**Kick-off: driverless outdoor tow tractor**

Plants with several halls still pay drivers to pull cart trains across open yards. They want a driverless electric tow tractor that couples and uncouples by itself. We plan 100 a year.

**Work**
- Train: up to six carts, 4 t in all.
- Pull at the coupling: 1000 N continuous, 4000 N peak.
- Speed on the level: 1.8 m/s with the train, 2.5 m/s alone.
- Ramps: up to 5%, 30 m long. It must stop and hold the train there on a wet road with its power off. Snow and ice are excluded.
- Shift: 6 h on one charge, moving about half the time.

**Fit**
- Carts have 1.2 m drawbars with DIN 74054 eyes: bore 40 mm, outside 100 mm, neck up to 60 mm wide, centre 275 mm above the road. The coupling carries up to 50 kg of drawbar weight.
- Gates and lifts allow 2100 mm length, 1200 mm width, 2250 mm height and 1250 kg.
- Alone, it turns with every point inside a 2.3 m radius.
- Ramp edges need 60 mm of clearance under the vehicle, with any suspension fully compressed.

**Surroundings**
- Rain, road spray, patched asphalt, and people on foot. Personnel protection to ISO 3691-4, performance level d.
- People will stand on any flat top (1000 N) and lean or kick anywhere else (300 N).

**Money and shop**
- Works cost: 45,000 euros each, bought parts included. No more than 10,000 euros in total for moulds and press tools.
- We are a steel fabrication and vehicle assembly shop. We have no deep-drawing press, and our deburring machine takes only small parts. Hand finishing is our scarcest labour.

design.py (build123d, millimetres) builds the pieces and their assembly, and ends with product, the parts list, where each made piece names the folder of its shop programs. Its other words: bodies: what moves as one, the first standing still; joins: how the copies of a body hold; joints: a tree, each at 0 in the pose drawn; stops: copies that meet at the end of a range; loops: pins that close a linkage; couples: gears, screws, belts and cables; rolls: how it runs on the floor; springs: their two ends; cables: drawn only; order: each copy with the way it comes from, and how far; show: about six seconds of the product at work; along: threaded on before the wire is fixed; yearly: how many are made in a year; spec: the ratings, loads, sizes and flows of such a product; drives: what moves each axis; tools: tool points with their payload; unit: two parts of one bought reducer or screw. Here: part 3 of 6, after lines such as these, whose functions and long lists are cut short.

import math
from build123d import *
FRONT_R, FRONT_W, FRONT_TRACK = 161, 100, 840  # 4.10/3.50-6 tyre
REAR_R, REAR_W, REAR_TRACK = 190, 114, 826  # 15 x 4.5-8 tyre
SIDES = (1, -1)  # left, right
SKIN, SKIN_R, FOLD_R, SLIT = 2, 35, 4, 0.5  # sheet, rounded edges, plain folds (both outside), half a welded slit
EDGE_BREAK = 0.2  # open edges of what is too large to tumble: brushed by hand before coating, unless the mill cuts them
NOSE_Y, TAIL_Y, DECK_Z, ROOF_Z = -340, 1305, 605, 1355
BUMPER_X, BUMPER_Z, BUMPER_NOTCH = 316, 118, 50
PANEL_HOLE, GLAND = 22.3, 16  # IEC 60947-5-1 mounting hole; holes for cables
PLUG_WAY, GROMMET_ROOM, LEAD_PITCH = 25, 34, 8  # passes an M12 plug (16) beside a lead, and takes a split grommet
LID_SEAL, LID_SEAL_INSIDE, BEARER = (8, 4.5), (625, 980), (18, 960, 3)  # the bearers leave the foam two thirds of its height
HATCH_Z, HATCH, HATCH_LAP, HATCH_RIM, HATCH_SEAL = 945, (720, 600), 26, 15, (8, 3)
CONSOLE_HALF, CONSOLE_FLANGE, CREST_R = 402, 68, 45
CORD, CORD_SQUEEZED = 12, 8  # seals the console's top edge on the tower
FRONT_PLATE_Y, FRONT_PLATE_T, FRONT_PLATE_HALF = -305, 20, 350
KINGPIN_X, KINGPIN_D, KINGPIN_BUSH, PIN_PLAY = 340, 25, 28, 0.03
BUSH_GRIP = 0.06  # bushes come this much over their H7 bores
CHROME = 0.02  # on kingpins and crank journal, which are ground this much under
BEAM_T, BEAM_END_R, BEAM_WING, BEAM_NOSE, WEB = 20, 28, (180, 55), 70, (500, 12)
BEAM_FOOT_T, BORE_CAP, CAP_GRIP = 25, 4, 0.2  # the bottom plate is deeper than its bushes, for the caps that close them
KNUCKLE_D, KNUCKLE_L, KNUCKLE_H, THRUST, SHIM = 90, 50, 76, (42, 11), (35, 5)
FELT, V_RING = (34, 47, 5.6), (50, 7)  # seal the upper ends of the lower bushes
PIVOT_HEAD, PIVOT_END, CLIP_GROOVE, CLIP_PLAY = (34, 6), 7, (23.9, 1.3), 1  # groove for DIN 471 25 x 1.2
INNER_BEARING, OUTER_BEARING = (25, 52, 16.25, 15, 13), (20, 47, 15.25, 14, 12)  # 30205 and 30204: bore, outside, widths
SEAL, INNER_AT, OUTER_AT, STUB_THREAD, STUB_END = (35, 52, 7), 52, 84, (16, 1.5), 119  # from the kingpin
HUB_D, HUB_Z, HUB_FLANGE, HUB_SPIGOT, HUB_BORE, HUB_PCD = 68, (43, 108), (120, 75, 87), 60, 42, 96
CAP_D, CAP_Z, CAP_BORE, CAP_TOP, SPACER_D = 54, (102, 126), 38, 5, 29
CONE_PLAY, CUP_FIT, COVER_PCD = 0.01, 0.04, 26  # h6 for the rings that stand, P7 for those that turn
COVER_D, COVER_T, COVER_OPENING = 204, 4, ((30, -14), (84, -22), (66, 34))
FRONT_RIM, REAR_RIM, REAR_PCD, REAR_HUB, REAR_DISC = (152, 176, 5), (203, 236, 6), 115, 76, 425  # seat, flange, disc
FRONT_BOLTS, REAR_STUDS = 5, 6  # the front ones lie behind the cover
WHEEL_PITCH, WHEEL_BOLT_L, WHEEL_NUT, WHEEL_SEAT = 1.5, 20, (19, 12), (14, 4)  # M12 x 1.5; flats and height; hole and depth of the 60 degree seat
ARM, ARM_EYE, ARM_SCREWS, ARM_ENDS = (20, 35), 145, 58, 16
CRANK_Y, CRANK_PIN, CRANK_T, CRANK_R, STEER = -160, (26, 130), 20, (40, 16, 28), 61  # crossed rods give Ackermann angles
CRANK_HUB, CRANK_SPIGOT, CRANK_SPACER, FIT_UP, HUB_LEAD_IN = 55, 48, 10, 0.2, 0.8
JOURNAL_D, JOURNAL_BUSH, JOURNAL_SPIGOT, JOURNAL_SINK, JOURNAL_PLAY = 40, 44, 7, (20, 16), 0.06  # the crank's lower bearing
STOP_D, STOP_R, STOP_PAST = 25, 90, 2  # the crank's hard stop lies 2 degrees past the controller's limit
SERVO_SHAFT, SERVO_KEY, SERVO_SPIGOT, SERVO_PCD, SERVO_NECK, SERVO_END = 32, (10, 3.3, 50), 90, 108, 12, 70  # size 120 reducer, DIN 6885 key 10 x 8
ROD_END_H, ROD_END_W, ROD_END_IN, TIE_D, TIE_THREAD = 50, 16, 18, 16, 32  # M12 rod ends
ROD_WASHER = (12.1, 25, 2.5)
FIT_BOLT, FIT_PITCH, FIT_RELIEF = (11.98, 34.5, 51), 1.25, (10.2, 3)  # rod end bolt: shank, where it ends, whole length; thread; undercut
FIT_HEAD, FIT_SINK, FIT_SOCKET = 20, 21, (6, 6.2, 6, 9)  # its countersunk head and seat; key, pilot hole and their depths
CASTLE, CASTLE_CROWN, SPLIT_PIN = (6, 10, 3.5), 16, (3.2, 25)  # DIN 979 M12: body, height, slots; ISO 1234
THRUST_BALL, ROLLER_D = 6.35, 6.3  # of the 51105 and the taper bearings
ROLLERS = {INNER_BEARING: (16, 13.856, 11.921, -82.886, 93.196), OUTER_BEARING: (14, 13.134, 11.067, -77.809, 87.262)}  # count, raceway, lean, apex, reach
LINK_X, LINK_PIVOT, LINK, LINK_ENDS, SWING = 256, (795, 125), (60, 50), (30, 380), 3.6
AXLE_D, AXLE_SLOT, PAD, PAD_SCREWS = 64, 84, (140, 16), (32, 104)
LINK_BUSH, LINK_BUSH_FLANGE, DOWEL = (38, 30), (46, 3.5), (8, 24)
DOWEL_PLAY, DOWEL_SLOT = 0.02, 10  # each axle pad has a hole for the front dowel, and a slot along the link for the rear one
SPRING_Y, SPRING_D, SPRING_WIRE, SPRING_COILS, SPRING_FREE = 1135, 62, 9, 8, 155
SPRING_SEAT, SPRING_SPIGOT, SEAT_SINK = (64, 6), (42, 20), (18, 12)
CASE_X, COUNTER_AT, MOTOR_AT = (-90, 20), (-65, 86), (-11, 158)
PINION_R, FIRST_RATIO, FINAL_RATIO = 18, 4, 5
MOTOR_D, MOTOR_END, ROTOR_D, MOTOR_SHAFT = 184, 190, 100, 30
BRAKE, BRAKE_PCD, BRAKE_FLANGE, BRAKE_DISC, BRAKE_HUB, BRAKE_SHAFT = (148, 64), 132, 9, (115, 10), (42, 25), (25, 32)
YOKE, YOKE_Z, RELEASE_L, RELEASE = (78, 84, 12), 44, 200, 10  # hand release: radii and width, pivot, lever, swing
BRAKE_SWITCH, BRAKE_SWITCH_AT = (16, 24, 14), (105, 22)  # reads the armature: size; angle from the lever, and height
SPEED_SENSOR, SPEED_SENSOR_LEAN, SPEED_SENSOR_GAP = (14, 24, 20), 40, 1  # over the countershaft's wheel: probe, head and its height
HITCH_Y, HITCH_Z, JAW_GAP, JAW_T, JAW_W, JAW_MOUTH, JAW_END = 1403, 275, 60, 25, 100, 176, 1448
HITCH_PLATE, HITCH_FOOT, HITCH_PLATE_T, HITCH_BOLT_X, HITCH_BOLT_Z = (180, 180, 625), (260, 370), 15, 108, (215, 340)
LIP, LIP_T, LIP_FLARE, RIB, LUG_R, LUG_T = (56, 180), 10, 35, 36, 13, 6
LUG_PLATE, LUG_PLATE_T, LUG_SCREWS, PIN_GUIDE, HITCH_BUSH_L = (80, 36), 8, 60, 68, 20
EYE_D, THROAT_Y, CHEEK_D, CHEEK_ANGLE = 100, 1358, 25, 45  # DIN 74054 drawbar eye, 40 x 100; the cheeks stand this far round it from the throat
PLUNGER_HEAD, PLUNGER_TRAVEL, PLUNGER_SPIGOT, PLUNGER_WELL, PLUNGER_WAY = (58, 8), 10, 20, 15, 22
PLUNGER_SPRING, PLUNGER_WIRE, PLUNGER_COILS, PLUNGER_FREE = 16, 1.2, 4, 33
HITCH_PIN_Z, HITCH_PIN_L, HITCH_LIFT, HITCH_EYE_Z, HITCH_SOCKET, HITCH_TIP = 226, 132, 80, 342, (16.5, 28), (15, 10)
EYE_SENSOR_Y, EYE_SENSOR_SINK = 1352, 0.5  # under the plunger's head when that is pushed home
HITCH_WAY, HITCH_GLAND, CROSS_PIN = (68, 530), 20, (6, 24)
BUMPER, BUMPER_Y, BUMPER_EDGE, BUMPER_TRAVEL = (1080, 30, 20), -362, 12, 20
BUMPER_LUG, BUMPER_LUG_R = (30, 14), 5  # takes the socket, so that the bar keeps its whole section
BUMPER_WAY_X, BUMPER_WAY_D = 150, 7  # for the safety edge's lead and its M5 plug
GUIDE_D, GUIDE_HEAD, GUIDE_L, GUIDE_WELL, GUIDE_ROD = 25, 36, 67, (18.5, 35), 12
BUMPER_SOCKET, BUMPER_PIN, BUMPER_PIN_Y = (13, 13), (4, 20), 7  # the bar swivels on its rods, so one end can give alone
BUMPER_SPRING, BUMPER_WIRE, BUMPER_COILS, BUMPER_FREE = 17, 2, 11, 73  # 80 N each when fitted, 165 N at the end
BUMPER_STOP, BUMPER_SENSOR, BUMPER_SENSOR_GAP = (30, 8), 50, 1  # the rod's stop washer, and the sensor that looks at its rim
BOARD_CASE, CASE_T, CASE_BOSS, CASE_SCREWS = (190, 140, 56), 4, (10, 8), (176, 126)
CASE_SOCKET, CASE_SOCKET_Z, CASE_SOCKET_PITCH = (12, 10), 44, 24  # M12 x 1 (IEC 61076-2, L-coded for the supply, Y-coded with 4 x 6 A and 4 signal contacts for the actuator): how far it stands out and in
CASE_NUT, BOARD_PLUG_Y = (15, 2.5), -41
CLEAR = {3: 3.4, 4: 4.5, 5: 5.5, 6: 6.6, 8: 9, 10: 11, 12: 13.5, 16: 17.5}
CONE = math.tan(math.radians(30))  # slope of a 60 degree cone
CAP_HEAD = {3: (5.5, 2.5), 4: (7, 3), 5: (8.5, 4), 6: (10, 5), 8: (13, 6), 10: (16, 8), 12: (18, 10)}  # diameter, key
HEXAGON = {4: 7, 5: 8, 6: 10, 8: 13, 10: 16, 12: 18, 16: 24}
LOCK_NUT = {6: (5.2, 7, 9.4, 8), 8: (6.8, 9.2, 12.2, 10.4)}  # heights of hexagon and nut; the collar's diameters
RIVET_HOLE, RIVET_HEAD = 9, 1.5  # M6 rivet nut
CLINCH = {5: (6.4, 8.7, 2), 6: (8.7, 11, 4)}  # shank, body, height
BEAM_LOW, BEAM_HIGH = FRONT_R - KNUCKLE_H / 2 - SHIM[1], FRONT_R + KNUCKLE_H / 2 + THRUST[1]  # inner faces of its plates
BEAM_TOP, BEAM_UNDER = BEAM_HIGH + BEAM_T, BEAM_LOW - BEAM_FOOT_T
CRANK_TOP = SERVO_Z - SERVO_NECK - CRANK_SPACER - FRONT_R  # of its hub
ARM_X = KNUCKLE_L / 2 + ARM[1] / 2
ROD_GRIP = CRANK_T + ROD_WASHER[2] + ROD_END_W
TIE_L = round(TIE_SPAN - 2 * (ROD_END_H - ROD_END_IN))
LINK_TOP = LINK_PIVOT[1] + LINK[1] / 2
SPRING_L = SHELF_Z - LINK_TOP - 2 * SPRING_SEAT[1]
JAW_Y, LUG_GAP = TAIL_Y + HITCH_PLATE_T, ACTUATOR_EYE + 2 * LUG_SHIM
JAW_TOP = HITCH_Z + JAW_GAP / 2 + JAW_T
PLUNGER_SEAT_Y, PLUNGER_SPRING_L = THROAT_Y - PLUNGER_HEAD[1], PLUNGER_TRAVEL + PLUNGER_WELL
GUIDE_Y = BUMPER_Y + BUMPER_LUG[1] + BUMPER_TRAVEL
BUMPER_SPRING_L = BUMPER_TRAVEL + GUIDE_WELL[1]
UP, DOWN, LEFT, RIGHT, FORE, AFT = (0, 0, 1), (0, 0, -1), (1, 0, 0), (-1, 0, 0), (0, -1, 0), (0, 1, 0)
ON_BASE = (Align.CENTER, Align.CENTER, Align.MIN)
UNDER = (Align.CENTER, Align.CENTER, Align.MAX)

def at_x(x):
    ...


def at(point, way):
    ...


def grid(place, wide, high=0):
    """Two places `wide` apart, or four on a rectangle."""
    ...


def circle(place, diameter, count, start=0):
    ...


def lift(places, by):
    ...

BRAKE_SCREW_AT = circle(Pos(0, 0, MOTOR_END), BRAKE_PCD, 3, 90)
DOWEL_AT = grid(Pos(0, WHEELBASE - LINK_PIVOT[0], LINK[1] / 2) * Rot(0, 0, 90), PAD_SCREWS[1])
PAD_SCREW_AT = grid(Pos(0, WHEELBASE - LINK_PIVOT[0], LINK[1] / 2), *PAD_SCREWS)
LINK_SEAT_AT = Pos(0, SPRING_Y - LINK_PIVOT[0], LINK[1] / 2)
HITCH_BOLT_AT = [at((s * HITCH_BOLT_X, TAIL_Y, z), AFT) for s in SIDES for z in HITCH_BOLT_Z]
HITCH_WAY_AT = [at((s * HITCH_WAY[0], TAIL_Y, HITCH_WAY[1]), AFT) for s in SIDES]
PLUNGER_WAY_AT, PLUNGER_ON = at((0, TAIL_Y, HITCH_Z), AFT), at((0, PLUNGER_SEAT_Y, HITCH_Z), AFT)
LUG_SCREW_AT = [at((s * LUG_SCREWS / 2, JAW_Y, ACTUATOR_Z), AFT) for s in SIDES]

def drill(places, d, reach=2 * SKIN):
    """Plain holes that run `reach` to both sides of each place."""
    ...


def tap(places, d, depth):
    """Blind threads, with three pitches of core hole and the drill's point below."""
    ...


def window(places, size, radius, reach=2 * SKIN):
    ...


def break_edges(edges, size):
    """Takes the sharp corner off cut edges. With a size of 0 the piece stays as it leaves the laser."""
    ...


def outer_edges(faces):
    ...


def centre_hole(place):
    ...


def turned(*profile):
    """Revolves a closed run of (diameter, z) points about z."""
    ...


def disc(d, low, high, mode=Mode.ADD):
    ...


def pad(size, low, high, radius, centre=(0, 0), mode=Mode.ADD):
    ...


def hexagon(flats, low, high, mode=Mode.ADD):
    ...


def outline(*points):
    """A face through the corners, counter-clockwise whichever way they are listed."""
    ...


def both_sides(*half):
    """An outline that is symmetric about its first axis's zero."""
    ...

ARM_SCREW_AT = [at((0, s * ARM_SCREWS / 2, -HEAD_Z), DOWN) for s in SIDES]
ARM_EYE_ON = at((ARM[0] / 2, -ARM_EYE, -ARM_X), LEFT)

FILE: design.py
def bolt_seat(places):
    """Reamed through for a rod end bolt, and countersunk on the face away from the rod."""
    with Locations(*places):
        CounterSinkHole(12 / 2, FIT_SINK / 2, CRANK_T, counter_sink_angle=90)


def make_steering_arm():
    with BuildPart() as arm:
        with Locations((0, (ARM_SCREWS / 2 - ARM_EYE) / 2, -ARM_X)):
            Box(ARM[0], ARM_EYE + ARM_SCREWS / 2 + 2 * ARM_ENDS, ARM[1])
        drill(ARM_SCREW_AT, CLEAR[10], 2 * ARM[1])
        bolt_seat([ARM_EYE_ON])
    return arm.part


CRANK_PIN_AT = [at((s * CRANK_PIN[0], CRANK_PIN[1], s * CRANK_T / 2), (0, 0, s)) for s in SIDES]  # one rod lies under the crank, one on it


def make_steering_crank():
    hub, eye, stop = CRANK_R
    with BuildPart() as crank:
        with BuildSketch():
            Circle(hub)
            with Locations((0, CRANK_PIN[1])):
                SlotCenterToCenter(2 * CRANK_PIN[0], 2 * eye)
            both_sides((stop, -STOP_R), (stop, CRANK_PIN[1] / 2), (CRANK_PIN[0] + eye, CRANK_PIN[1]))
            with Locations((0, -STOP_R)):
                Circle(stop)
        extrude(amount=CRANK_T / 2, both=True)
        drill([Location()], CRANK_SPIGOT + FIT_UP, CRANK_T)
        drill([Pos(0, -STOP_R)], STOP_D + FIT_UP, CRANK_T)
        bolt_seat(CRANK_PIN_AT)
    return crank.part


def keyed_bore(play=0):
    with BuildSketch() as bore:
        Circle(SERVO_SHAFT / 2 + play)
        Rectangle(SERVO_KEY[0] + 2 * play, SERVO_SHAFT / 2 + SERVO_KEY[1] + play, align=(Align.CENTER, Align.MIN))
    extrude(bore.sketch, amount=SERVO_END, both=True, mode=Mode.SUBTRACT)


CRANK_HUB_SIDE = [(CRANK_SPIGOT, -CRANK_T / 2), (CRANK_SPIGOT, CRANK_T / 2), (CRANK_HUB, CRANK_T / 2)]


def make_crank_hub():
    """Long enough for the key to bear 400 N m at 210 MPa. Bored and broached after it is welded into the crank."""
    low, mouth = -CRANK_T / 2, SERVO_SHAFT + 2 * HUB_LEAD_IN
    with BuildPart() as hub:
        turned((mouth, low), *CRANK_HUB_SIDE, (CRANK_HUB, CRANK_TOP), (mouth, CRANK_TOP), (SERVO_SHAFT, CRANK_TOP - HUB_LEAD_IN), (SERVO_SHAFT, low + HUB_LEAD_IN))
        keyed_bore()
    return hub.part


def make_crank_spacer():
    with BuildPart() as spacer:
        disc(CRANK_HUB, 0, CRANK_SPACER)
        keyed_bore(0.3)
    return spacer.part


STOP_Z = (-CRANK_T / 2, BEAM_TOP - FRONT_R - 2)


def make_steering_stop():
    with BuildPart() as stop:
        disc(STOP_D, *STOP_Z)
    return stop.part


JOURNAL_L = FRONT_R - CRANK_T / 2 - BEAM_LOW + BEAM_T
JOURNAL_GROUND, SPIGOT_GROUND = JOURNAL_D - JOURNAL_PLAY - 2 * CHROME, SERVO_SHAFT - PIN_PLAY - 2 * CHROME


def journal_profile(stock=0):
    """From the spigot's end to the foot."""
    d, top = JOURNAL_GROUND, JOURNAL_L + JOURNAL_SPIGOT
    return [(SPIGOT_GROUND - 1, top), (SPIGOT_GROUND, top - 0.5), (SPIGOT_GROUND, JOURNAL_L), (d - 2, JOURNAL_L), (d + stock, JOURNAL_L - 1 - stock / 2), (d + stock, 0)]


def make_crank_journal():
    """Clamps the hub on the reducer's shaft and runs in the beam, which so takes four fifths of the tie rods' push."""
    (sink, deep), top = JOURNAL_SINK, JOURNAL_L + JOURNAL_SPIGOT
    with BuildPart() as journal:
        turned(*journal_profile(), (sink, 0), (sink, deep), (CLEAR[12], deep), (CLEAR[12], top))
    return journal.part


FIT_NECK_Z, FIT_THREAD_Z = (FIT_BOLT[0] - FIT_SINK) / 2, -FIT_BOLT[1] - FIT_RELIEF[1]
FIT_CROSS_AT = at((12 / 2, 0, -ROD_GRIP - sum(CASTLE[:2]) / 2), LEFT)


def fit_bolt_profile(stock=0):
    """From the tip to the head, before the undercut."""
    d, shank, long = FIT_BOLT
    return [(10.4, -long), (12, 0.8 - long), (12, FIT_THREAD_Z), (d + stock, -shank), (d + stock, FIT_NECK_Z + stock / 2), (FIT_HEAD, (FIT_HEAD - FIT_SINK) / 2), (FIT_HEAD, 0)]


def make_rod_end_bolt():
    """Its ground shank passes crank or arm and the ball. The thread starts from an undercut inside the ball, so the castle nut clamps: 60 N m, 28 kN.
    The head lies flush, for the other rod sweeps over it."""
    key, pilot, deep, drilled = FIT_SOCKET
    with BuildPart() as bolt:
        turned((0, -FIT_BOLT[2]), *fit_bolt_profile(), (0, 0))
        disc(FIT_HEAD, FIT_THREAD_Z, -FIT_BOLT[1], Mode.SUBTRACT)
        disc(FIT_RELIEF[0], FIT_THREAD_Z, -FIT_BOLT[1])
        disc(pilot, -drilled, 0, Mode.SUBTRACT)
        hexagon(key, -deep, 0, Mode.SUBTRACT)
        drill([FIT_CROSS_AT], SPLIT_PIN[0], FIT_HEAD)
    return bolt.part


def make_rod_end_washer():
    """Hardened, and close on the shank: the ball's narrow face puts 390 MPa on it."""
    return make_ring(*ROD_WASHER)


TIE_END = [(9.6, TIE_L / 2), (12, TIE_L / 2 - 1.2), (12, TIE_L / 2 - TIE_THREAD - 4), (TIE_D, TIE_L / 2 - TIE_THREAD - 6)]


def make_tie_rod():
    with BuildPart() as rod:
        turned((0, TIE_L / 2), *TIE_END, *[(d, -z) for d, z in TIE_END[::-1]], (0, -TIE_L / 2))
    return rod.part


CUP_IN, CUP_OUT = INNER_AT + INNER_BEARING[2], OUTER_AT  # shoulders of the two outer rings
HUB_INNER_SIDE = [(HUB_D - 2, HUB_Z[0]), (HUB_D, HUB_Z[0] + 1), (HUB_D, HUB_FLANGE[1]), (HUB_FLANGE[0], HUB_FLANGE[1])]
HUB_OUTER_SIDE = [(HUB_SPIGOT - 2.1, HUB_Z[1]), (HUB_SPIGOT - 0.1, HUB_Z[1] - 1), (HUB_SPIGOT - 0.1, HUB_FLANGE[2]), (HUB_FLANGE[0], HUB_FLANGE[2])]
HUB_INNER_BORE = [(INNER_BEARING[1] + 2, HUB_Z[0]), (INNER_BEARING[1] - CUP_FIT, HUB_Z[0] + 1), (INNER_BEARING[1] - CUP_FIT, CUP_IN), (HUB_BORE, CUP_IN)]
HUB_OUTER_BORE = [(OUTER_BEARING[1] + 1, HUB_Z[1]), (OUTER_BEARING[1] - CUP_FIT, HUB_Z[1] - 0.5), (OUTER_BEARING[1] - CUP_FIT, CUP_OUT), (HUB_BORE, CUP_OUT)]
WHEEL_BOLT_AT = circle(Pos(0, 0, HUB_FLANGE[2]), HUB_PCD, FRONT_BOLTS, 36)


def make_front_hub():
    with BuildPart() as hub:
        turned(*HUB_INNER_SIDE, *HUB_OUTER_SIDE[::-1], *HUB_OUTER_BORE, *HUB_INNER_BORE[::-1])
        drill(WHEEL_BOLT_AT, 12, HUB_FLANGE[2] - HUB_FLANGE[1])
    return hub.part


SPACER_Z = (INNER_AT + INNER_BEARING[3], OUTER_AT + OUTER_BEARING[2] - OUTER_BEARING[3])  # between the two inner rings; faced to suit, for 0.05 of end play
SPACER_BORE = [(INNER_BEARING[0] + 0.2, SPACER_Z[0]), (INNER_BEARING[0] + 0.2, OUTER_AT - 4), (OUTER_BEARING[0] + 0.2, OUTER_AT - 1), (OUTER_BEARING[0] + 0.2, SPACER_Z[1])]


def make_bearing_spacer():
    with BuildPart() as spacer:
        turned(*SPACER_BORE, *[(SPACER_D, z) for z in SPACER_Z[::-1]])
    return spacer.part


CAP_FIT = OUTER_BEARING[1] + CUP_FIT
CAP_OUTSIDE = [(CAP_FIT - 1, CAP_Z[0]), (CAP_FIT, CAP_Z[0] + 1), (CAP_FIT, HUB_Z[1]), (CAP_D, HUB_Z[1])]


COVER_SCREW_AT = circle(Pos(0, 0, CAP_Z[1]), COVER_PCD, 3)

def make_hub_cap():
    with BuildPart() as cap:
        turned(*CAP_OUTSIDE, (CAP_D, CAP_Z[1]), (0, CAP_Z[1]), (0, CAP_Z[1] - CAP_TOP), (CAP_BORE, CAP_Z[1] - CAP_TOP), (CAP_BORE, CAP_Z[0]))
        drill(COVER_SCREW_AT, 5, CAP_TOP)
    return cap.part


def make_wheel_cover():
    with BuildPart() as cover:
        turned((0, 0), (CAP_D, 0), (CAP_D + 16, 2), (COVER_D - 30, 4), (COVER_D - 4, 1), (COVER_D, 1), (COVER_D, 3.5), (COVER_D - 28, 8), (CAP_D + 16, 6), (CAP_D, COVER_T), (0, COVER_T))
        turned((COVER_D - 30, 5), (COVER_D - 30, -0.5), (COVER_D - 24, -0.5), (COVER_D - 24, 5))  # stiffening ring
        with Locations(*circle(Pos(0, 0, 4), COVER_D / 2, 5, 36)):
            Box(COVER_D / 5, 4, 16, align=UNDER)  # ribs
        drill(lift(COVER_SCREW_AT, -CAP_Z[1]), CLEAR[5], COVER_T)
        with BuildSketch() as opening:
            outline(*COVER_OPENING)
            fillet(opening.vertices(), 5)
        for k in range(5):
            extrude(opening.sketch.rotate(Axis.Z, 72 * k), amount=3 * COVER_T, mode=Mode.SUBTRACT)
    return cover.part


# ================================================================ rear suspension
def make_trailing_link():
    with BuildPart() as link:
        with Locations((0, (LINK_ENDS[1] - LINK_ENDS[0]) / 2)):
            Box(LINK[0], sum(LINK_ENDS), LINK[1])
        chamfer(link.edges(), EDGE_BREAK)
        drill([at((0, 0, 0), LEFT)], LINK_BUSH[0], LINK[0])
        chamfer(link.edges().filter_by(GeomType.CIRCLE), 0.5)
        tap(PAD_SCREW_AT, 12, 24)
        tap([LINK_SEAT_AT], 10, 16)
        drill(DOWEL_AT, DOWEL[0], LINK[1])
    return link.part


SEAT_TOP = SPRING_SEAT[1] + SPRING_SPIGOT[1]
SEAT_OUTSIDE = [(SPRING_SPIGOT[0] - 6, SEAT_TOP), (SPRING_SPIGOT[0], SEAT_TOP - 6), (SPRING_SPIGOT[0], SPRING_SEAT[1]), (SPRING_SEAT[0], SPRING_SEAT[1]), (SPRING_SEAT[0], 0)]


def make_spring_seat():
    floor = SEAT_TOP - SEAT_SINK[1]
    with BuildPart() as seat:
        turned(*SEAT_OUTSIDE, (CLEAR[10], 0), (CLEAR[10], floor), (SEAT_SINK[0], floor), (SEAT_SINK[0], SEAT_TOP))
    return seat.part


def make_coil(outer, wire, length):
    with BuildPart() as coil:
        disc(outer, 0, length)
        disc(outer - 2 * wire, 0, length, Mode.SUBTRACT)
    return coil.part


def make_rear_spring():
    return make_coil(SPRING_D, SPRING_WIRE, SPRING_L)


# ================================================================ hitch and bumper
def make_hitch_plate(edge=EDGE_BREAK):
    (wide, low, high), (foot, waist) = HITCH_PLATE, HITCH_FOOT
    with BuildPart() as plate:
        with BuildSketch(Plane.XZ.offset(-TAIL_Y)) as shape:
            both_sides((foot / 2, low), (foot / 2, waist), (wide / 2, waist), (wide / 2, high))
            fillet(shape.vertices(), 15)
        extrude(amount=-HITCH_PLATE_T)
        break_edges(outer_edges(plate.faces().filter_by(Axis.Y)), edge)
        drill(HITCH_BOLT_AT, CLEAR[16], 2 * HITCH_PLATE_T)
        drill(HITCH_WAY_AT, HITCH_GLAND, 2 * HITCH_PLATE_T)
        drill(LUG_SCREW_AT, 8, 2 * HITCH_PLATE_T)
        drill([PLUNGER_WAY_AT], PLUNGER_SPIGOT, 2 * HITCH_PLATE_T)
    return plate.part


def make_upper_jaw():
    with BuildPart() as jaw:
        with BuildSketch():
            both_sides((JAW_W / 2, JAW_Y - HITCH_Y), (JAW_MOUTH / 2, 0), (JAW_MOUTH / 2, JAW_END - HITCH_Y))
        extrude(amount=JAW_T)
        drill([Location()], KINGPIN_BUSH, JAW_T)
    return jaw.part


EYE_SENSOR_ON = Pos(0, EYE_SENSOR_Y - HITCH_Y, JAW_T)


def make_lower_jaw():
    with BuildPart() as jaw:
        add(make_upper_jaw())
        drill([EYE_SENSOR_ON], 12, JAW_T)
    return jaw.part


def make_pin_guide():
    """Carries a second bush above the upper jaw's, so that the pin doesn't cock as it leaves the lower jaw."""
    with BuildPart() as guide:
        pad((PIN_GUIDE, PIN_GUIDE), 0, JAW_T, 8)
        drill([Location()], KINGPIN_BUSH, JAW_T)
    return guide.part


def make_hitch_lip():
    with BuildPart() as lip:
        with BuildSketch() as shape:
            both_sides((JAW_MOUTH / 2, 0), (LIP[1] / 2, LIP[0]))
            fillet(shape.vertices().group_by(Axis.Y)[-1], 12)
        extrude(amount=LIP_T)
    return lip.part


def make_jaw_cheek():
    """The two lead an eye in from 25 aside, and centre it on the pin. They stand ahead of it: a drawbar with a neck of 60 swings 92 degrees each way."""
    with BuildPart() as cheek:
        disc(CHEEK_D, -JAW_GAP / 2, JAW_GAP / 2)
    return cheek.part


PLUNGER_TAIL, PLUNGER_TOP = TAIL_Y - PLUNGER_SEAT_Y, PLUNGER_TRAVEL + PLUNGER_HEAD[1]
PLUNGER_SIDE = [(GUIDE_ROD - 1.1, PLUNGER_TAIL), (GUIDE_ROD - 0.1, PLUNGER_TAIL + 0.5), (GUIDE_ROD - 0.1, PLUNGER_TRAVEL), (PLUNGER_HEAD[0], PLUNGER_TRAVEL)]
PLUNGER_TAIL_AT = at((0, 0, PLUNGER_TAIL), DOWN)
PLUNGER_GUIDE_SIDE = [(PLUNGER_SPIGOT - 0.94, PLUNGER_TAIL), (PLUNGER_SPIGOT + 0.06, PLUNGER_TAIL + 1), (PLUNGER_SPIGOT + 0.06, JAW_Y - PLUNGER_SEAT_Y), (GUIDE_HEAD, JAW_Y - PLUNGER_SEAT_Y)]


def make_throat_plunger():
    """Fills the jaw's height. Pushed home, it stops an eye of 75 to 100 under the pin, and its head covers the sensor."""
    with BuildPart() as plunger:
        turned((0, PLUNGER_TAIL), *PLUNGER_SIDE, (PLUNGER_HEAD[0], PLUNGER_TOP), (0, PLUNGER_TOP))
        tap([PLUNGER_TAIL_AT], 6, 14)
    return plunger.part


def make_plunger_guide():
    with BuildPart() as guide:
        turned(*PLUNGER_GUIDE_SIDE, (GUIDE_HEAD, 0), (GUIDE_WELL[0], 0), (GUIDE_WELL[0], -PLUNGER_WELL), (GUIDE_ROD, -PLUNGER_WELL), (GUIDE_ROD, PLUNGER_TAIL))
    return guide.part


def make_plunger_spring():
    return make_coil(PLUNGER_SPRING, PLUNGER_WIRE, PLUNGER_SPRING_L)


def make_hitch_rib():
    high = HITCH_PLATE[2] - JAW_TOP - RIB
    with BuildPart() as rib:
        with BuildSketch(Plane.YZ):
            outline((0, 0), (1.5 * RIB, 0), (RIB, 1.5 * RIB), (RIB, high - RIB / 2), (RIB / 2, high), (0, high))
        extrude(amount=LIP_T / 2, both=True)
    return rib.part


def make_actuator_lug():
    with BuildPart() as lug:
        with BuildSketch(Plane.YZ):
            Circle(LUG_R)
            Rectangle(HITCH_Y - JAW_Y - LUG_PLATE_T, 2 * LUG_R, align=(Align.MAX, Align.CENTER))
            Circle(CLEAR[6] / 2, mode=Mode.SUBTRACT)
        extrude(amount=LUG_T / 2, both=True)
    return lug.part


def make_lug_plate():
    """Comes off with actuator and pin, and leaves the jaws' bores open to the tools."""
    with BuildPart() as plate:
        pad(LUG_PLATE, 0, LUG_PLATE_T, 6)
        drill(grid(Location(), LUG_SCREWS), CLEAR[8], LUG_PLATE_T)
    return plate.part


HITCH_CROSS_AT = at((0, (KINGPIN_D - PIN_PLAY) / 2, HITCH_EYE_Z - HITCH_PIN_Z), AFT)


def make_hitch_pin():
    d, (bore, deep) = KINGPIN_D - 2 * PIN_PLAY, HITCH_SOCKET
    with BuildPart() as pin:
        turned((0, 0), (HITCH_TIP[0], 0), (d, HITCH_TIP[1]), (d, HITCH_PIN_L), (bore, HITCH_PIN_L), (bore, HITCH_PIN_L - deep), (0, HITCH_PIN_L - deep))
        drill([HITCH_CROSS_AT], CROSS_PIN[0], 2 * d)
        centre_hole(at((0, 0, 0), DOWN))
    return pin.part


BUMPER_SOCKET_AT = [at((s * BUMPER_X, BUMPER_LUG[1], 0), AFT) for s in SIDES]
BUMPER_PIN_AT = grid(Pos(0, BUMPER_LUG[1] - BUMPER_PIN_Y, BUMPER[2] / 2), 2 * BUMPER_X)
BUMPER_LEAD_AT = at((BUMPER_WAY_X, -BUMPER[1], 0), FORE)


def make_bumper_bar(edge=EDGE_BREAK):
    """The drive's peak push on one tip bends it at 330 MPa."""
    with BuildPart() as bar:
        with BuildSketch() as shape:
            Rectangle(*BUMPER[:2], align=(Align.CENTER, Align.MAX))
            with GridLocations(2 * BUMPER_X, 0, 2, 1):
                Rectangle(*BUMPER_LUG, align=(Align.CENTER, Align.MIN))
            fillet(shape.vertices().filter_by(lambda v: abs(v.Y) < 0.01 and abs(v.X) < BUMPER[0] / 2 - 1), BUMPER_LUG_R)
        extrude(amount=BUMPER[2] / 2, both=True)
        break_edges(outer_edges(bar.faces().filter_by(Axis.Z)), edge)
        drill(BUMPER_SOCKET_AT, *BUMPER_SOCKET)
        with Locations(*lift(BUMPER_SOCKET_AT, -BUMPER_SOCKET[1])):
            Cone(0, BUMPER_SOCKET[0] / 2, 0.3 * BUMPER_SOCKET[0], align=UNDER, mode=Mode.SUBTRACT)
        drill(BUMPER_PIN_AT, BUMPER_PIN[0], 2 * BUMPER[2])
        drill([BUMPER_LEAD_AT], BUMPER_WAY_D, 2 * BUMPER[1])
    return bar.part


GUIDE_NECK = FRONT_PLATE_Y - FRONT_PLATE_T - GUIDE_Y
GUIDE_OUTSIDE = [(GUIDE_D - 0.94, -GUIDE_L), (GUIDE_D + 0.06, -GUIDE_L + 1), (GUIDE_D + 0.06, -GUIDE_NECK), (GUIDE_HEAD, -GUIDE_NECK)]


def make_bumper_guide():
    (well, deep) = GUIDE_WELL
    with BuildPart() as guide:
        turned(*GUIDE_OUTSIDE, (GUIDE_HEAD, 0), (well, 0), (well, -deep), (GUIDE_ROD, -deep), (GUIDE_ROD, -GUIDE_L))
    return guide.part


ROD_TAIL, ROD_TIP = at((0, 0, -GUIDE_L), DOWN), BUMPER_TRAVEL + BUMPER_SOCKET[1] - 1
ROD_EYE = at((GUIDE_ROD / 2, 0, BUMPER_TRAVEL + BUMPER_PIN_Y), LEFT)


def make_bumper_rod():
    with BuildPart() as rod:
        disc(GUIDE_ROD - 0.1, -GUIDE_L, ROD_TIP)
        chamfer(rod.edges().filter_by(GeomType.CIRCLE), 0.5)
        tap([ROD_TAIL], 6, 14)
        drill([ROD_EYE], BUMPER_PIN[0] + 0.5, 2 * GUIDE_ROD)
    return rod.part


def make_bumper_stop_washer():
    """Ends the rod's way out, and is the sensor's target: 5 of stroke, or a lost washer, trips the stop."""
    return make_ring(CLEAR[6], *BUMPER_STOP)


def make_bumper_spring():
    return make_coil(BUMPER_SPRING, BUMPER_WIRE, BUMPER_SPRING_L)


# ================================================================ standard parts
def make_cap_screw(d, length):
    head, key = CAP_HEAD[d]
    with BuildPart() as screw:
        turned((0, d), (0.9 * head, d), (head, 0.9 * d), (head, 0), (d, 0), (d, 0.5 - length), (d - 1, -length), (0, -length))
        hexagon(key, 0.45 * d, d, Mode.SUBTRACT)
    return screw.part


def make_button_screw(d, length):
    head, high = {5: 9.5, 6: 10.5}[d], 0.55 * d
    with BuildPart() as screw:
        turned((0, high), (0.42 * head, high), (0.9 * head, 0.4 * high), (head, 0.15 * high), (head, 0), (d, 0), (d, 0.6 - length), (d - 1.2, -length), (0, -length))
        hexagon(d - 2, 0.3 * high, high, Mode.SUBTRACT)
    return screw.part


def make_sunk_screw(d, length):
    with BuildPart() as screw:
        turned((0, 0), (2.24 * d, 0), (d, -0.62 * d), (d, 0.6 - length), (d - 1.2, -length), (0, -length))
        hexagon(d - 2, -0.44 * d, 0, Mode.SUBTRACT)
    return screw.part


def make_hex_bolt(d, length):
    with BuildPart() as bolt:
        hexagon(HEXAGON[d], 0, 0.625 * d)
        turned((0, 0), (d, 0), (d, 0.6 - length), (d - 1.2, -length), (0, -length))
    return bolt.part


def make_set_screw(d, length):
    with BuildPart() as screw:
        turned((0, 0), (d, 0), (d, 0.6 - length), (d - 1.2, -length), (0, -length))
        hexagon(d / 2, -0.4 * length, 0, Mode.SUBTRACT)
    return screw.part


def make_nut(d, high, flats=None):
    with BuildPart() as nut:
        hexagon(flats or HEXAGON[d], 0, high)
        disc(d, 0, high, Mode.SUBTRACT)
    return nut.part


def make_castle_nut():
    body, high, slot = CASTLE
    with BuildPart() as nut:
        hexagon(HEXAGON[12], 0, body)
        disc(CASTLE_CROWN, body, high)
        disc(12, 0, high, Mode.SUBTRACT)
        with Locations(*[Pos(0, 0, body) * Rot(0, 0, 60 * k) for k in range(3)]):
            Box(2 * HEXAGON[12], slot, high, align=ON_BASE, mode=Mode.SUBTRACT)
    return nut.part


def make_split_pin():
    """As fitted: its legs are bent apart behind the nut's crown."""
    d, tail = SPLIT_PIN[0] - 0.4, SPLIT_PIN[1] - CASTLE_CROWN
    with BuildPart() as pin:
        disc(d, -CASTLE_CROWN - 1, 1.5)
        with Locations(Pos(0, 0, 1.2 * d) * Rot(0, 90, 0)):
            Cylinder(d, d)
            Cylinder(d / 2, d, mode=Mode.SUBTRACT)
        with Locations(*[Pos(0, 0, -CASTLE_CROWN - 0.3) * Rot(s * 60, 0, 0) for s in SIDES]):
            Box(0.9 * d, d / 2, tail, align=UNDER)
    return pin.part


def make_wheel_nut(length=0):
    """A nut, or with a length a bolt, whose 60 degree cone seats in the wheel's disc."""
    (flats, high), (hole, deep) = WHEEL_NUT, WHEEL_SEAT
    low, shoulder = 0.5 - deep, (flats - hole) / 2 / CONE - deep - 0.1
    with BuildPart() as nut:
        turned((0, low), *[(hole + 2 * CONE * (deep + z), z) for z in (low, shoulder)], (0, shoulder))
        hexagon(flats, shoulder, high)
        if length:
            turned((0, low), (12, low), (12, 0.6 - length), (10.8, -length), (0, -length))
        else:
            disc(12, low, high, Mode.SUBTRACT)
    return nut.part


def make_dowel(d, long):
    with BuildPart() as dowel:
        disc(d, 0, long)
        chamfer(dowel.edges().filter_by(GeomType.CIRCLE), 0.1 * d)
    return dowel.part


def make_link_bush():
    """Gives where the two links' eyes are out of line."""
    (d, long), (flange, high) = LINK_BUSH, LINK_BUSH_FLANGE
    with BuildPart() as bush:
        turned((d - 1.2, high - long), (d + BUSH_GRIP, high - long + 0.6), (d + BUSH_GRIP, 0), (flange, 0), (flange, high), (KINGPIN_D, high), (KINGPIN_D, high - long))
    return bush.part


def make_ring(bore, outside, high):
    with BuildPart() as ring:
        turned((bore, 0), (outside, 0), (outside, high), (bore, high))
    return ring.part


def make_clinch_nut(d):
    shank, body, high = CLINCH[d]
    with BuildPart() as nut:
        turned((d, -0.9), (shank, -0.9), (shank, 0), (body, 0), (body, high), (d, high))
    return nut.part


def make_standoff(d, flats, high, stud):
    with BuildPart() as post:
        hexagon(flats, 0, high)
        disc(d, -stud, 0)
        disc(d, high - min(2.4 * d, 0.7 * high), high, Mode.SUBTRACT)
    return post.part


def make_rivet_nut():
    """M6 for a wall of 0.5 to 3, as it comes before it is set."""
    with BuildPart() as nut:
        turned((7.2, RIVET_HEAD), (13, RIVET_HEAD), (13, 0), (RIVET_HOLE, 0), (RIVET_HOLE, -13.6), (RIVET_HOLE - 0.8, -14), (6, -14), (6, -7.5), (7.2, -7.5))
    return nut.part


def make_closed_nut():
    """A self-clinching M5 nut with a closed end."""
    shank, body, _ = CLINCH[5]
    with BuildPart() as nut:
        turned((5, -1.4), (shank, -1.4), (shank, 0), (body, 0), (body, 9.6), (0, 9.6), (0, 7.5), (5, 7.5))
    return nut.part


def make_grease_nipple():
    with BuildPart() as nipple:
        hexagon(7, 0, 3)
        turned((0, -5.5), (4.8, -5.5), (6, -4.9), (6, 3), (4.9, 4.4), (4.9, 5.8), (6.5, 6.8), (6.5, 7.9), (3.2, 10.5), (0, 10.5))
    return nipple.part


def make_circlip():
    inner, lug, band, gap, wide, hole = CLIP_GROOVE[0] / 2, 4.4, 3, 4.2, 4, 2
    across = (gap + wide) / 2
    with BuildPart() as ring:
        with BuildSketch() as flat:
            with Locations((0, 0.2 * band)):
                Circle(inner + 0.8 * band)
            with Locations(*[(s * across, -0.6 * inner) for s in SIDES]):
                Rectangle(wide, inner + lug, align=(Align.CENTER, Align.MAX))
            Circle(inner + lug, mode=Mode.INTERSECT)
            Circle(inner, mode=Mode.SUBTRACT)
            Rectangle(gap, inner + 2 * lug, align=(Align.CENTER, Align.MAX), mode=Mode.SUBTRACT)
            fillet(flat.vertices(), 0.15 * band)
            with Locations(*[(s * across, -math.sqrt((inner + lug - hole) ** 2 - across**2)) for s in SIDES]):
                Circle(hole / 2, mode=Mode.SUBTRACT)
        extrude(amount=1.2)
    return ring.part


def make_bearing_cup(bearing):
    _, outside, _, _, cup_w = bearing
    _, angle, _, apex, _ = ROLLERS[bearing]
    slope = math.tan(math.radians(angle))
    with BuildPart() as cup:
        disc(outside, 0, cup_w)
        fillet(cup.edges().filter_by(GeomType.CIRCLE).sort_by(Axis.Z)[0], 1)
        Cone(0.04 - apex * slope, 0.04 + (cup_w - apex) * slope, cup_w, align=ON_BASE, mode=Mode.SUBTRACT)
    return cup.part


def make_bearing_cone(bearing):
    bore, outside, width, cone_w, _ = bearing
    count, angle, lean, apex, reach = ROLLERS[bearing]
    taper, slope = math.tan(math.radians(angle - lean)), math.tan(math.radians(2 * lean - angle))
    long, low, high = 0.68 * cone_w, width - 0.87 * cone_w, width - 0.19 * cone_w
    small, large = (2 * (z - apex) * slope + 0.1 for z in (low, high))
    cage, flare = (bore + outside) / 4 + 0.2 * ROLLER_D, 0.41 * cone_w * math.tan(math.radians(lean))
    with BuildPart() as cone:
        with Locations((0, 0, (low + high) / 2)):
            Cone(cage - flare, cage + flare, 0.82 * cone_w)
            Cone(cage - flare - 0.12 * ROLLER_D, cage + flare - 0.12 * ROLLER_D, 0.82 * cone_w, mode=Mode.SUBTRACT)
        with Locations(*[Rot(0, 0, 360 * k / count) * Pos(0, 0, apex) * Rot(0, lean, 0) * Pos(0, 0, reach) for k in range(count)]):
            Cone((reach - long / 2) * taper, (reach + long / 2) * taper, long)
        turned((bore, width - cone_w), (small + 0.24 * ROLLER_D, width - cone_w), (small + 0.24 * ROLLER_D, low), (small, low), (large, high),
               (large + 0.7 * ROLLER_D, high), (large + 0.7 * ROLLER_D, width), (bore, width))
        fillet(cone.edges().filter_by(GeomType.CIRCLE).group_by(Axis.Z)[-1].sort_by(SortBy.RADIUS)[0], 1)
    return cone.part


def make_lock_nut(d):
    body, high, collar, mouth = LOCK_NUT[d]
    with BuildPart() as nut:
        hexagon(HEXAGON[d], 0, body)
        turned((d, body), (collar, body), (mouth, high), (d, high))
        disc(d, 0, high, Mode.SUBTRACT)
    return nut.part


def make_magnet(size):
    with BuildPart() as magnet:
        disc(size[0], 0, size[1])
    return magnet.part


def make_spring_pin(d, long):
    with BuildPart() as pin:
        turned((0.6 * d, 0), (0.87 * d, 0), (d, 1), (d, long - 1), (0.87 * d, long), (0.6 * d, long))
        Box(d, 0.6, long, align=(Align.MIN, Align.CENTER, Align.MIN), mode=Mode.SUBTRACT)
    return pin.part


def make_grommet():
    """The inner lip has a lead-in, so that it is pushed in from one side."""
    with BuildPart() as grommet:
        turned((GLAND - 4, 2), (GLAND + 3, 2), (GLAND + 5, 1), (GLAND + 5, 0), (GLAND, 0), (GLAND, -SKIN), (GLAND + 1.6, -SKIN),
               (GLAND - 1.6, -SKIN - 2.5), (GLAND - 4, -SKIN - 2.5))
    return grommet.part


def make_split_grommet(lead_d, *ways):
    """Opens along its slit, and is laid round leads whose plugs have gone through the hole."""
    with BuildPart() as grommet:
        turned((0, 2), (PLUG_WAY + 3, 2), (PLUG_WAY + 5, 1), (PLUG_WAY + 5, 0), (PLUG_WAY, 0), (PLUG_WAY, -SKIN), (PLUG_WAY + 1.6, -SKIN), (PLUG_WAY - 1.6, -SKIN - 2.5), (0, -SKIN - 2.5))
        drill([Pos(x, 0) for x in ways], lead_d, 3 * SKIN)
        with Locations((min(ways), 0, 0)):
            Box(PLUG_WAY, 0.2, 6 * SKIN, align=(Align.MIN, Align.CENTER, Align.CENTER), mode=Mode.SUBTRACT)
    return grommet.part


def make_bore_cap(bore):
    with BuildPart() as cap:
        turned((0, 0), (bore + CAP_GRIP, 0), (bore + CAP_GRIP, BORE_CAP - 0.8), (bore - 1, BORE_CAP), (bore - 4, BORE_CAP), (bore - 4, 1.5), (0, 1.5))
    return cap.part


def make_v_ring():
    """Grips the journal; its lip is drawn before it is bent."""
    (outside, high), bore = V_RING, JOURNAL_D - 1
    with BuildPart() as seal:
        turned((bore, high), (bore, 2.5), (outside - 1.5, -0.3), (outside, 0.5), (bore + 3, 3.2), (outside, 3.6), (outside - 3, high))
    return seal.part


def make_hatch_seal():
    """Drawn before it is squeezed."""
    wide, thick = HATCH_SEAL
    with BuildPart() as seal:
        pad([v + 2 + 2 * wide for v in HATCH], SKIN - thick, SKIN, 21 + wide)
        window([Location()], [v + 2 for v in HATCH], 21)
    return seal.part


def make_lid_seal():
    """Drawn before it is squeezed."""
    wide, thick = LID_SEAL
    with BuildPart() as seal:
        pad([v + 2 * wide for v in LID_SEAL_INSIDE], 0, thick, 6 + wide)
        window([Location()], LID_SEAL_INSIDE, 6, thick)
    return seal.part


def make_console_seal():
    """Drawn before it is squeezed."""
    with BuildPart() as cord:
        Cylinder(CORD / 2, 2 * (CONSOLE_HALF - CONSOLE_FLANGE), rotation=(0, 90, 0))
    return cord.part


def make_gland():
    """Its two halves and their insert are laid round the lead."""
    with BuildPart() as gland:
        hexagon(24, 0, 5)
        turned((0, -10), (HITCH_GLAND, -10), (HITCH_GLAND, 7), (24, 7), (24, 17), (16, 22), (0, 22))
        disc(7.2, -10, 22, Mode.SUBTRACT)
    return gland.part


def make_case_socket():
    """Comes through the wall from inside, so its pigtail and Micro-Fit plug pass no hole."""
    proud, deep = CASE_SOCKET
    with BuildPart() as socket:
        disc(12, -CASE_T - deep, proud)
        hexagon(CASE_NUT[0] + 1, -CASE_T - 3, -CASE_T)
        disc(8.3, proud - 8, proud, Mode.SUBTRACT)
    return socket.part


def make_thrust_washer(bore, outside):
    with BuildPart() as washer:
        disc(outside, 0, (THRUST[1] - 0.55 * THRUST_BALL) / 2)
        disc(bore, 0, THRUST[1], Mode.SUBTRACT)
        fillet(washer.edges().filter_by(GeomType.CIRCLE).group_by(Axis.Z)[0], 0.6)
        with Locations((0, 0, THRUST[1] / 2 + 0.02 * THRUST_BALL - 0.02)):
            Torus((KINGPIN_D + THRUST[0]) / 4, 0.52 * THRUST_BALL, mode=Mode.SUBTRACT)
    return washer.part


def make_thrust_balls():
    track = (KINGPIN_D + THRUST[0]) / 4
    with BuildPart() as balls:
        Cylinder(track + 0.58 * THRUST_BALL, 0.35 * THRUST_BALL)
        Cylinder(track - 0.58 * THRUST_BALL, THRUST[1], mode=Mode.SUBTRACT)
        with PolarLocations(track, 14):
            Sphere(THRUST_BALL / 2)
    return balls.part


def make_lip_seal(shaft, outside, wide):
    with BuildPart() as seal:
        turned((shaft + 3, 0), (outside - 1, 0), (outside, 0.7), (outside, wide), (outside - 4.5, wide), (outside - 4.5, 2), (shaft + 5, 2), (shaft + 5, wide - 1), (shaft + 3, wide - 0.5), (shaft, 0.72 * wide), (shaft + 3, 2))
    return seal.part


def make_rod_end():
    with BuildPart() as body:
        Cylinder(15, 12, rotation=(90, 0, 0))
        disc(17.5, -ROD_END_H, -13)
        hexagon(19, -ROD_END_H, 6.5 - ROD_END_H)
        disc(12, -ROD_END_H, 22 - ROD_END_H, Mode.SUBTRACT)
        Sphere(11.15, mode=Mode.SUBTRACT)
    return body.part


def make_rod_end_ball():
    with BuildPart() as ball:
        Sphere(11.11)
        Box(30, ROD_END_W, 30, mode=Mode.INTERSECT)
        drill([at((0, 0, 0), AFT)], 12, ROD_END_W)
    return ball.part


def make_rubber_mount(d, high, thread, stud, tapped):
    with BuildPart() as mount:
        turned((0, -stud), (thread, -stud), (thread, 0), (d, 0), (d, high - 2), (d - 2, high), (0, high))
        if tapped:
            disc(thread, high - tapped, high, Mode.SUBTRACT)
    return mount.part


# ================================================================ wheels (z from the middle of the tread)
def make_tyre(radius, wide, rim, lugs_round):
    seat, flange, _ = rim
    half = [(seat, wide / 2 - 9), (flange + 1, wide / 2 - 9), (flange + 4, wide / 2 - 6), (flange + 50, wide / 2), (2 * radius - 50, wide / 2), (2 * radius - 20, wide / 2 - 5), (2 * radius - 6, wide / 2 - 14), (2 * radius, wide / 2 - 26)]
    with BuildPart() as tyre:
        turned(*half, *[(d, -z) for d, z in half[::-1]])
        for z in (-wide / 7, wide / 7):
            with BuildSketch(Plane.XZ):
                with Locations((radius, z)):
                    Rectangle(12, 7)
            revolve(axis=Axis.Z, mode=Mode.SUBTRACT)
        if lugs_round:
            with Locations(*[p for s in SIDES for p in circle(Pos(0, 0, s * wide / 2), 2 * radius, lugs_round, s * 90 / lugs_round)]):
                Box(36, 12, 0.5 * wide, mode=Mode.SUBTRACT)
    return tyre.part


def make_rim(wide, rim, disc_z, bore, pcd, holes):
    (seat, flange, thick), (hole, deep), edge = rim, WHEEL_SEAT, wide / 2 - 9
    with BuildPart() as wheel:
        turned((seat, -edge), (flange, -edge), (flange, -edge - 3), (seat - 7, -edge - 3), (seat - 7, disc_z), (bore, disc_z), (bore, disc_z + thick), (seat - 7, disc_z + thick),
               (seat - 7, edge + 3), (flange, edge + 3), (flange, edge), (seat, edge))
        with Locations(*circle(Pos(0, 0, disc_z + thick), pcd, holes, 36)):
            Cylinder(hole / 2, thick, align=UNDER, mode=Mode.SUBTRACT)
            Cone(hole / 2, hole / 2 + deep * CONE, deep, align=UNDER, mode=Mode.SUBTRACT)
    return wheel.part


# ================================================================ transaxle with its motor (bought complete
HUB_FACE, FINAL_X, FIRST_X, TUBE_BORE = REAR_DISC - 14, (-22, 8), (-70, -45), 52
GEAR_PLAY, CASE_WALL, AXLE_BEARING, AXLE_SEAL, MOTOR_BEARING = 0.5, 10, (32, 72, 19), 10, (30, 62, 16)
TUBE_END, LIP_SQUEEZE = HUB_FACE - 4, 1
SPEED_PROBE_L = CASE_WALL + 3 - SPEED_SENSOR_GAP
SPEED_SENSOR_ON = Pos(sum(FIRST_X) / 2, *COUNTER_AT) * Rot(SPEED_SENSOR_LEAN, 0, 0) * Pos(0, 0, FIRST_RATIO * PINION_R + 3 + CASE_WALL)


def make_axle_housing():
    lobes = (((0, 0), FINAL_RATIO * PINION_R), (COUNTER_AT, FIRST_RATIO * PINION_R), (MOTOR_AT, MOTOR_D / 2 - CASE_WALL - 3))
    with BuildPart() as housing:
        for wall, inset, mode in ((CASE_WALL, 0, Mode.ADD), (0, CASE_WALL, Mode.SUBTRACT)):
            with BuildSketch(Plane.YZ.offset(CASE_X[0] + inset)):
                for centre, r in lobes:
                    with Locations(centre):
                        Circle(r + 3 + wall)
            extrude(amount=CASE_X[1] - CASE_X[0] - 2 * inset, mode=mode)
        for s, face in zip(SIDES, CASE_X[::-1]):
            with BuildSketch(Plane.XY):
                outline(*[(s * x, d / 2) for x, d in ((abs(face), 0), (abs(face), 110), (abs(face) + 50, AXLE_D), (335, AXLE_D), (360, 92), (TUBE_END, 92), (TUBE_END, 0))])
            revolve(axis=Axis.X)
            pad((LINK[0], PAD[0]), LINK_TOP - REAR_R, LINK_TOP - REAR_R + PAD[1], 6, (s * LINK_X, 0))
            drill(grid(Pos(s * LINK_X, 0, -AXLE_D / 2), *PAD_SCREWS), CLEAR[12], PAD[1])
            rear, front = grid(Pos(s * LINK_X, 0, -AXLE_D / 2) * Rot(0, 0, 90), PAD_SCREWS[1])
            drill([front], DOWEL[0] + DOWEL_PLAY, PAD[1])
            with BuildSketch(rear):
                SlotOverall(DOWEL_SLOT, DOWEL[0] + DOWEL_PLAY)
            extrude(amount=PAD[1], both=True, mode=Mode.SUBTRACT)
            drill([at((s * TUBE_END, 0, 0), LEFT)], AXLE_BEARING[1], AXLE_BEARING[2] + AXLE_SEAL)
        drill([at((0, 0, 0), LEFT)], TUBE_BORE, TUBE_END)
        drill([at(((CASE_X[0] + CASE_X[1]) / 2, *COUNTER_AT), LEFT)], 25, (CASE_X[1] - CASE_X[0]) / 2 - 3)
        drill([at((CASE_X[1], *MOTOR_AT), LEFT)], MOTOR_SHAFT + 8, CASE_WALL)
        with Locations(*circle(at((CASE_X[0], 0, 0), RIGHT), 2 * FINAL_RATIO * PINION_R + 10, 8), *circle(at((CASE_X[0], *MOTOR_AT), RIGHT), MOTOR_D - 18, 6)):
            Cylinder(6.5, 8, align=ON_BASE)  # the case's screws
        with Locations((sum(CASE_X) / 2, MOTOR_AT[0], MOTOR_AT[1] + MOTOR_D / 2), (sum(CASE_X) / 2, 0, -FINAL_RATIO * PINION_R - 12)):
            Cylinder(9, 12)  # breather and drain plug
        drill([SPEED_SENSOR_ON], SPEED_SENSOR[0], SPEED_PROBE_L)
    return housing.part


def make_speed_sensor():
    """Counts the teeth of the countershaft's wheel, apart from the motor's encoder."""
    probe, head, high = SPEED_SENSOR
    with BuildPart() as sensor:
        disc(probe, -SPEED_PROBE_L, 0)
        hexagon(head, 0, high / 2)
        disc(probe, high / 2, high)
    return sensor.part


def make_half_shaft():
    with BuildPart() as shaft:
        turned((0, 3), (AXLE_BEARING[0], 3), (AXLE_BEARING[0], HUB_FACE), (REAR_PCD + 35, HUB_FACE), (REAR_PCD + 35, REAR_DISC), (REAR_HUB - 0.2, REAR_DISC), (REAR_HUB - 0.2, REAR_DISC + 24), (REAR_HUB - 14, REAR_DISC + 32), (0, REAR_DISC + 32))
        with Locations(*circle(Pos(0, 0, REAR_DISC), REAR_PCD, REAR_STUDS, 36)):
            Cylinder(6, 24, align=ON_BASE)  # M12 wheel studs
    return shaft.part


def make_differential():
    with BuildPart() as carrier:
        disc(TUBE_BORE - 0.1, *CASE_X)
        disc(96, FIRST_X[1] + 5, FINAL_X[1])
        disc(2 * FINAL_RATIO * PINION_R - GEAR_PLAY, *FINAL_X)
        disc(AXLE_BEARING[0] + 0.2, *CASE_X, Mode.SUBTRACT)
    return carrier.part


def make_countershaft():
    with BuildPart() as shaft:
        disc(24.9, CASE_X[0] + 3.2, CASE_X[1] - 3.2)
        disc(2 * PINION_R - GEAR_PLAY, *FINAL_X)
        disc(2 * FIRST_RATIO * PINION_R - GEAR_PLAY, *FIRST_X)
    return shaft.part


CORE_X = (CASE_X[1] + 40, MOTOR_END - 40)


def make_motor_housing():
    with BuildPart() as housing:
        disc(MOTOR_D, CASE_X[1], MOTOR_END)
        with Locations(*circle(Pos(0, 0, sum(CORE_X) / 2), MOTOR_D, 24, 7.5)):
            Box(14, 12, CORE_X[1] - CORE_X[0] + 20, mode=Mode.SUBTRACT)  # between the cooling ribs
        pad((50, 90), CORE_X[0] - 10, CORE_X[1] + 10, 6, (-MOTOR_D / 2 - 8, 0))  # terminal box
        disc(MOTOR_D - 24, CASE_X[1] + 26, MOTOR_END - 26, Mode.SUBTRACT)
        disc(MOTOR_BEARING[1], CASE_X[1], MOTOR_END, Mode.SUBTRACT)
        with Locations(*BRAKE_SCREW_AT):
            Cylinder(3, 18, align=UNDER, mode=Mode.SUBTRACT)
    return housing.part

def make_motor_stator():
    with BuildPart() as stator:
        disc(MOTOR_D - 24, *CORE_X)
        disc(MOTOR_D - 44, CORE_X[0] - 12, CORE_X[1] + 12)  # winding heads
        disc(ROTOR_D + 1, CASE_X[1], MOTOR_END, Mode.SUBTRACT)
    return stator.part


def make_motor_rotor():
    with BuildPart() as rotor:
        disc(MOTOR_SHAFT, FIRST_X[0], MOTOR_END)
        disc(BRAKE_SHAFT[0], MOTOR_END, MOTOR_END + BRAKE_SHAFT[1])
        disc(2 * PINION_R - GEAR_PLAY, *FIRST_X)
        disc(ROTOR_D, *CORE_X)
        with Locations((0, BRAKE_SHAFT[0] / 2, MOTOR_END + BRAKE_SHAFT[1] / 2)):
            Box(8, 6, 22)  # key
    return rotor.part


BRAKE_HOLES, HUB_START = lift(BRAKE_SCREW_AT, -MOTOR_END), BRAKE_SHAFT[1] - BRAKE_HUB[1]


def make_brake_flange():
    """The steel face that the disc runs on."""
    with BuildPart() as flange:
        disc(BRAKE[0], 0, BRAKE_FLANGE)
        disc(BRAKE_HUB[0] + 10, 0, BRAKE_FLANGE, Mode.SUBTRACT)
        drill(BRAKE_HOLES, CLEAR[6], BRAKE_FLANGE)
    return flange.part


def make_brake_body():
    _, outer, wide = YOKE
    thrown = Vector(wide / 2, outer).rotate(Axis.Z, -RELEASE).X
    with BuildPart() as body:
        disc(BRAKE[0], BRAKE_FLANGE, BRAKE[1])
        chamfer(body.edges().group_by(Axis.Z)[-1], 1.6)
        disc(BRAKE_DISC[0] + 5, BRAKE_FLANGE, BRAKE_FLANGE + BRAKE_DISC[1] + 0.1, Mode.SUBTRACT)
        disc(BRAKE_HUB[0] + 4, BRAKE_FLANGE, BRAKE_SHAFT[1] + 4, Mode.SUBTRACT)
        with Locations(*[(-BRAKE[0] / 2, 0, z) for z in (YOKE_Z + wide / 2 + 2, YOKE_Z - thrown - 2)]):
            Box(2 * outer - BRAKE[0], wide, 4)  # the lever's stops
        drill(BRAKE_HOLES, CLEAR[6], BRAKE[1])
        drill([at((0, s * BRAKE[0] / 2, YOKE_Z), AFT) for s in SIDES], 8.1, 4)
    return body.part


def make_brake_switch():
    with BuildPart() as switch:
        pad(BRAKE_SWITCH[:2], 0, BRAKE_SWITCH[2], 2)
    return switch.part


def make_brake_lever():
    """Held toward the motor, it lifts the armature off the disc. It has no catch: let go, the brake's springs set it back."""
    inner, outer, wide = YOKE
    with BuildPart() as lever:
        disc(2 * outer, -wide / 2, wide / 2)
        disc(2 * inner, -wide / 2, wide / 2, Mode.SUBTRACT)
        split(bisect_by=at_x(wide / 2), keep=Keep.BOTTOM)
        with Locations(*[at((0, s * (BRAKE[0] / 2 - 3.5), 0), (0, s, 0)) for s in SIDES]):
            Cylinder(4, inner - BRAKE[0] / 2 + 5, align=ON_BASE)
        with Locations(at((-inner - 1, 0, 0), RIGHT)):
            Cylinder(5, RELEASE_L - inner, align=ON_BASE)
        with Locations((-RELEASE_L, 0, 0)):
            Sphere(12.5)
    return lever.part


def make_brake_disc():
    with BuildPart() as rotor:
        disc(BRAKE_DISC[0], BRAKE_FLANGE + 0.05, BRAKE_FLANGE + BRAKE_DISC[1] + 0.05)
        disc(BRAKE_HUB[0], HUB_START, BRAKE_SHAFT[1])
        disc(BRAKE_SHAFT[0], 0, BRAKE_SHAFT[1], Mode.SUBTRACT)
        with Locations((0, BRAKE_SHAFT[0] / 2, 0)):
            Box(8, 6.6, BRAKE_SHAFT[1], align=ON_BASE, mode=Mode.SUBTRACT)
    return rotor.part
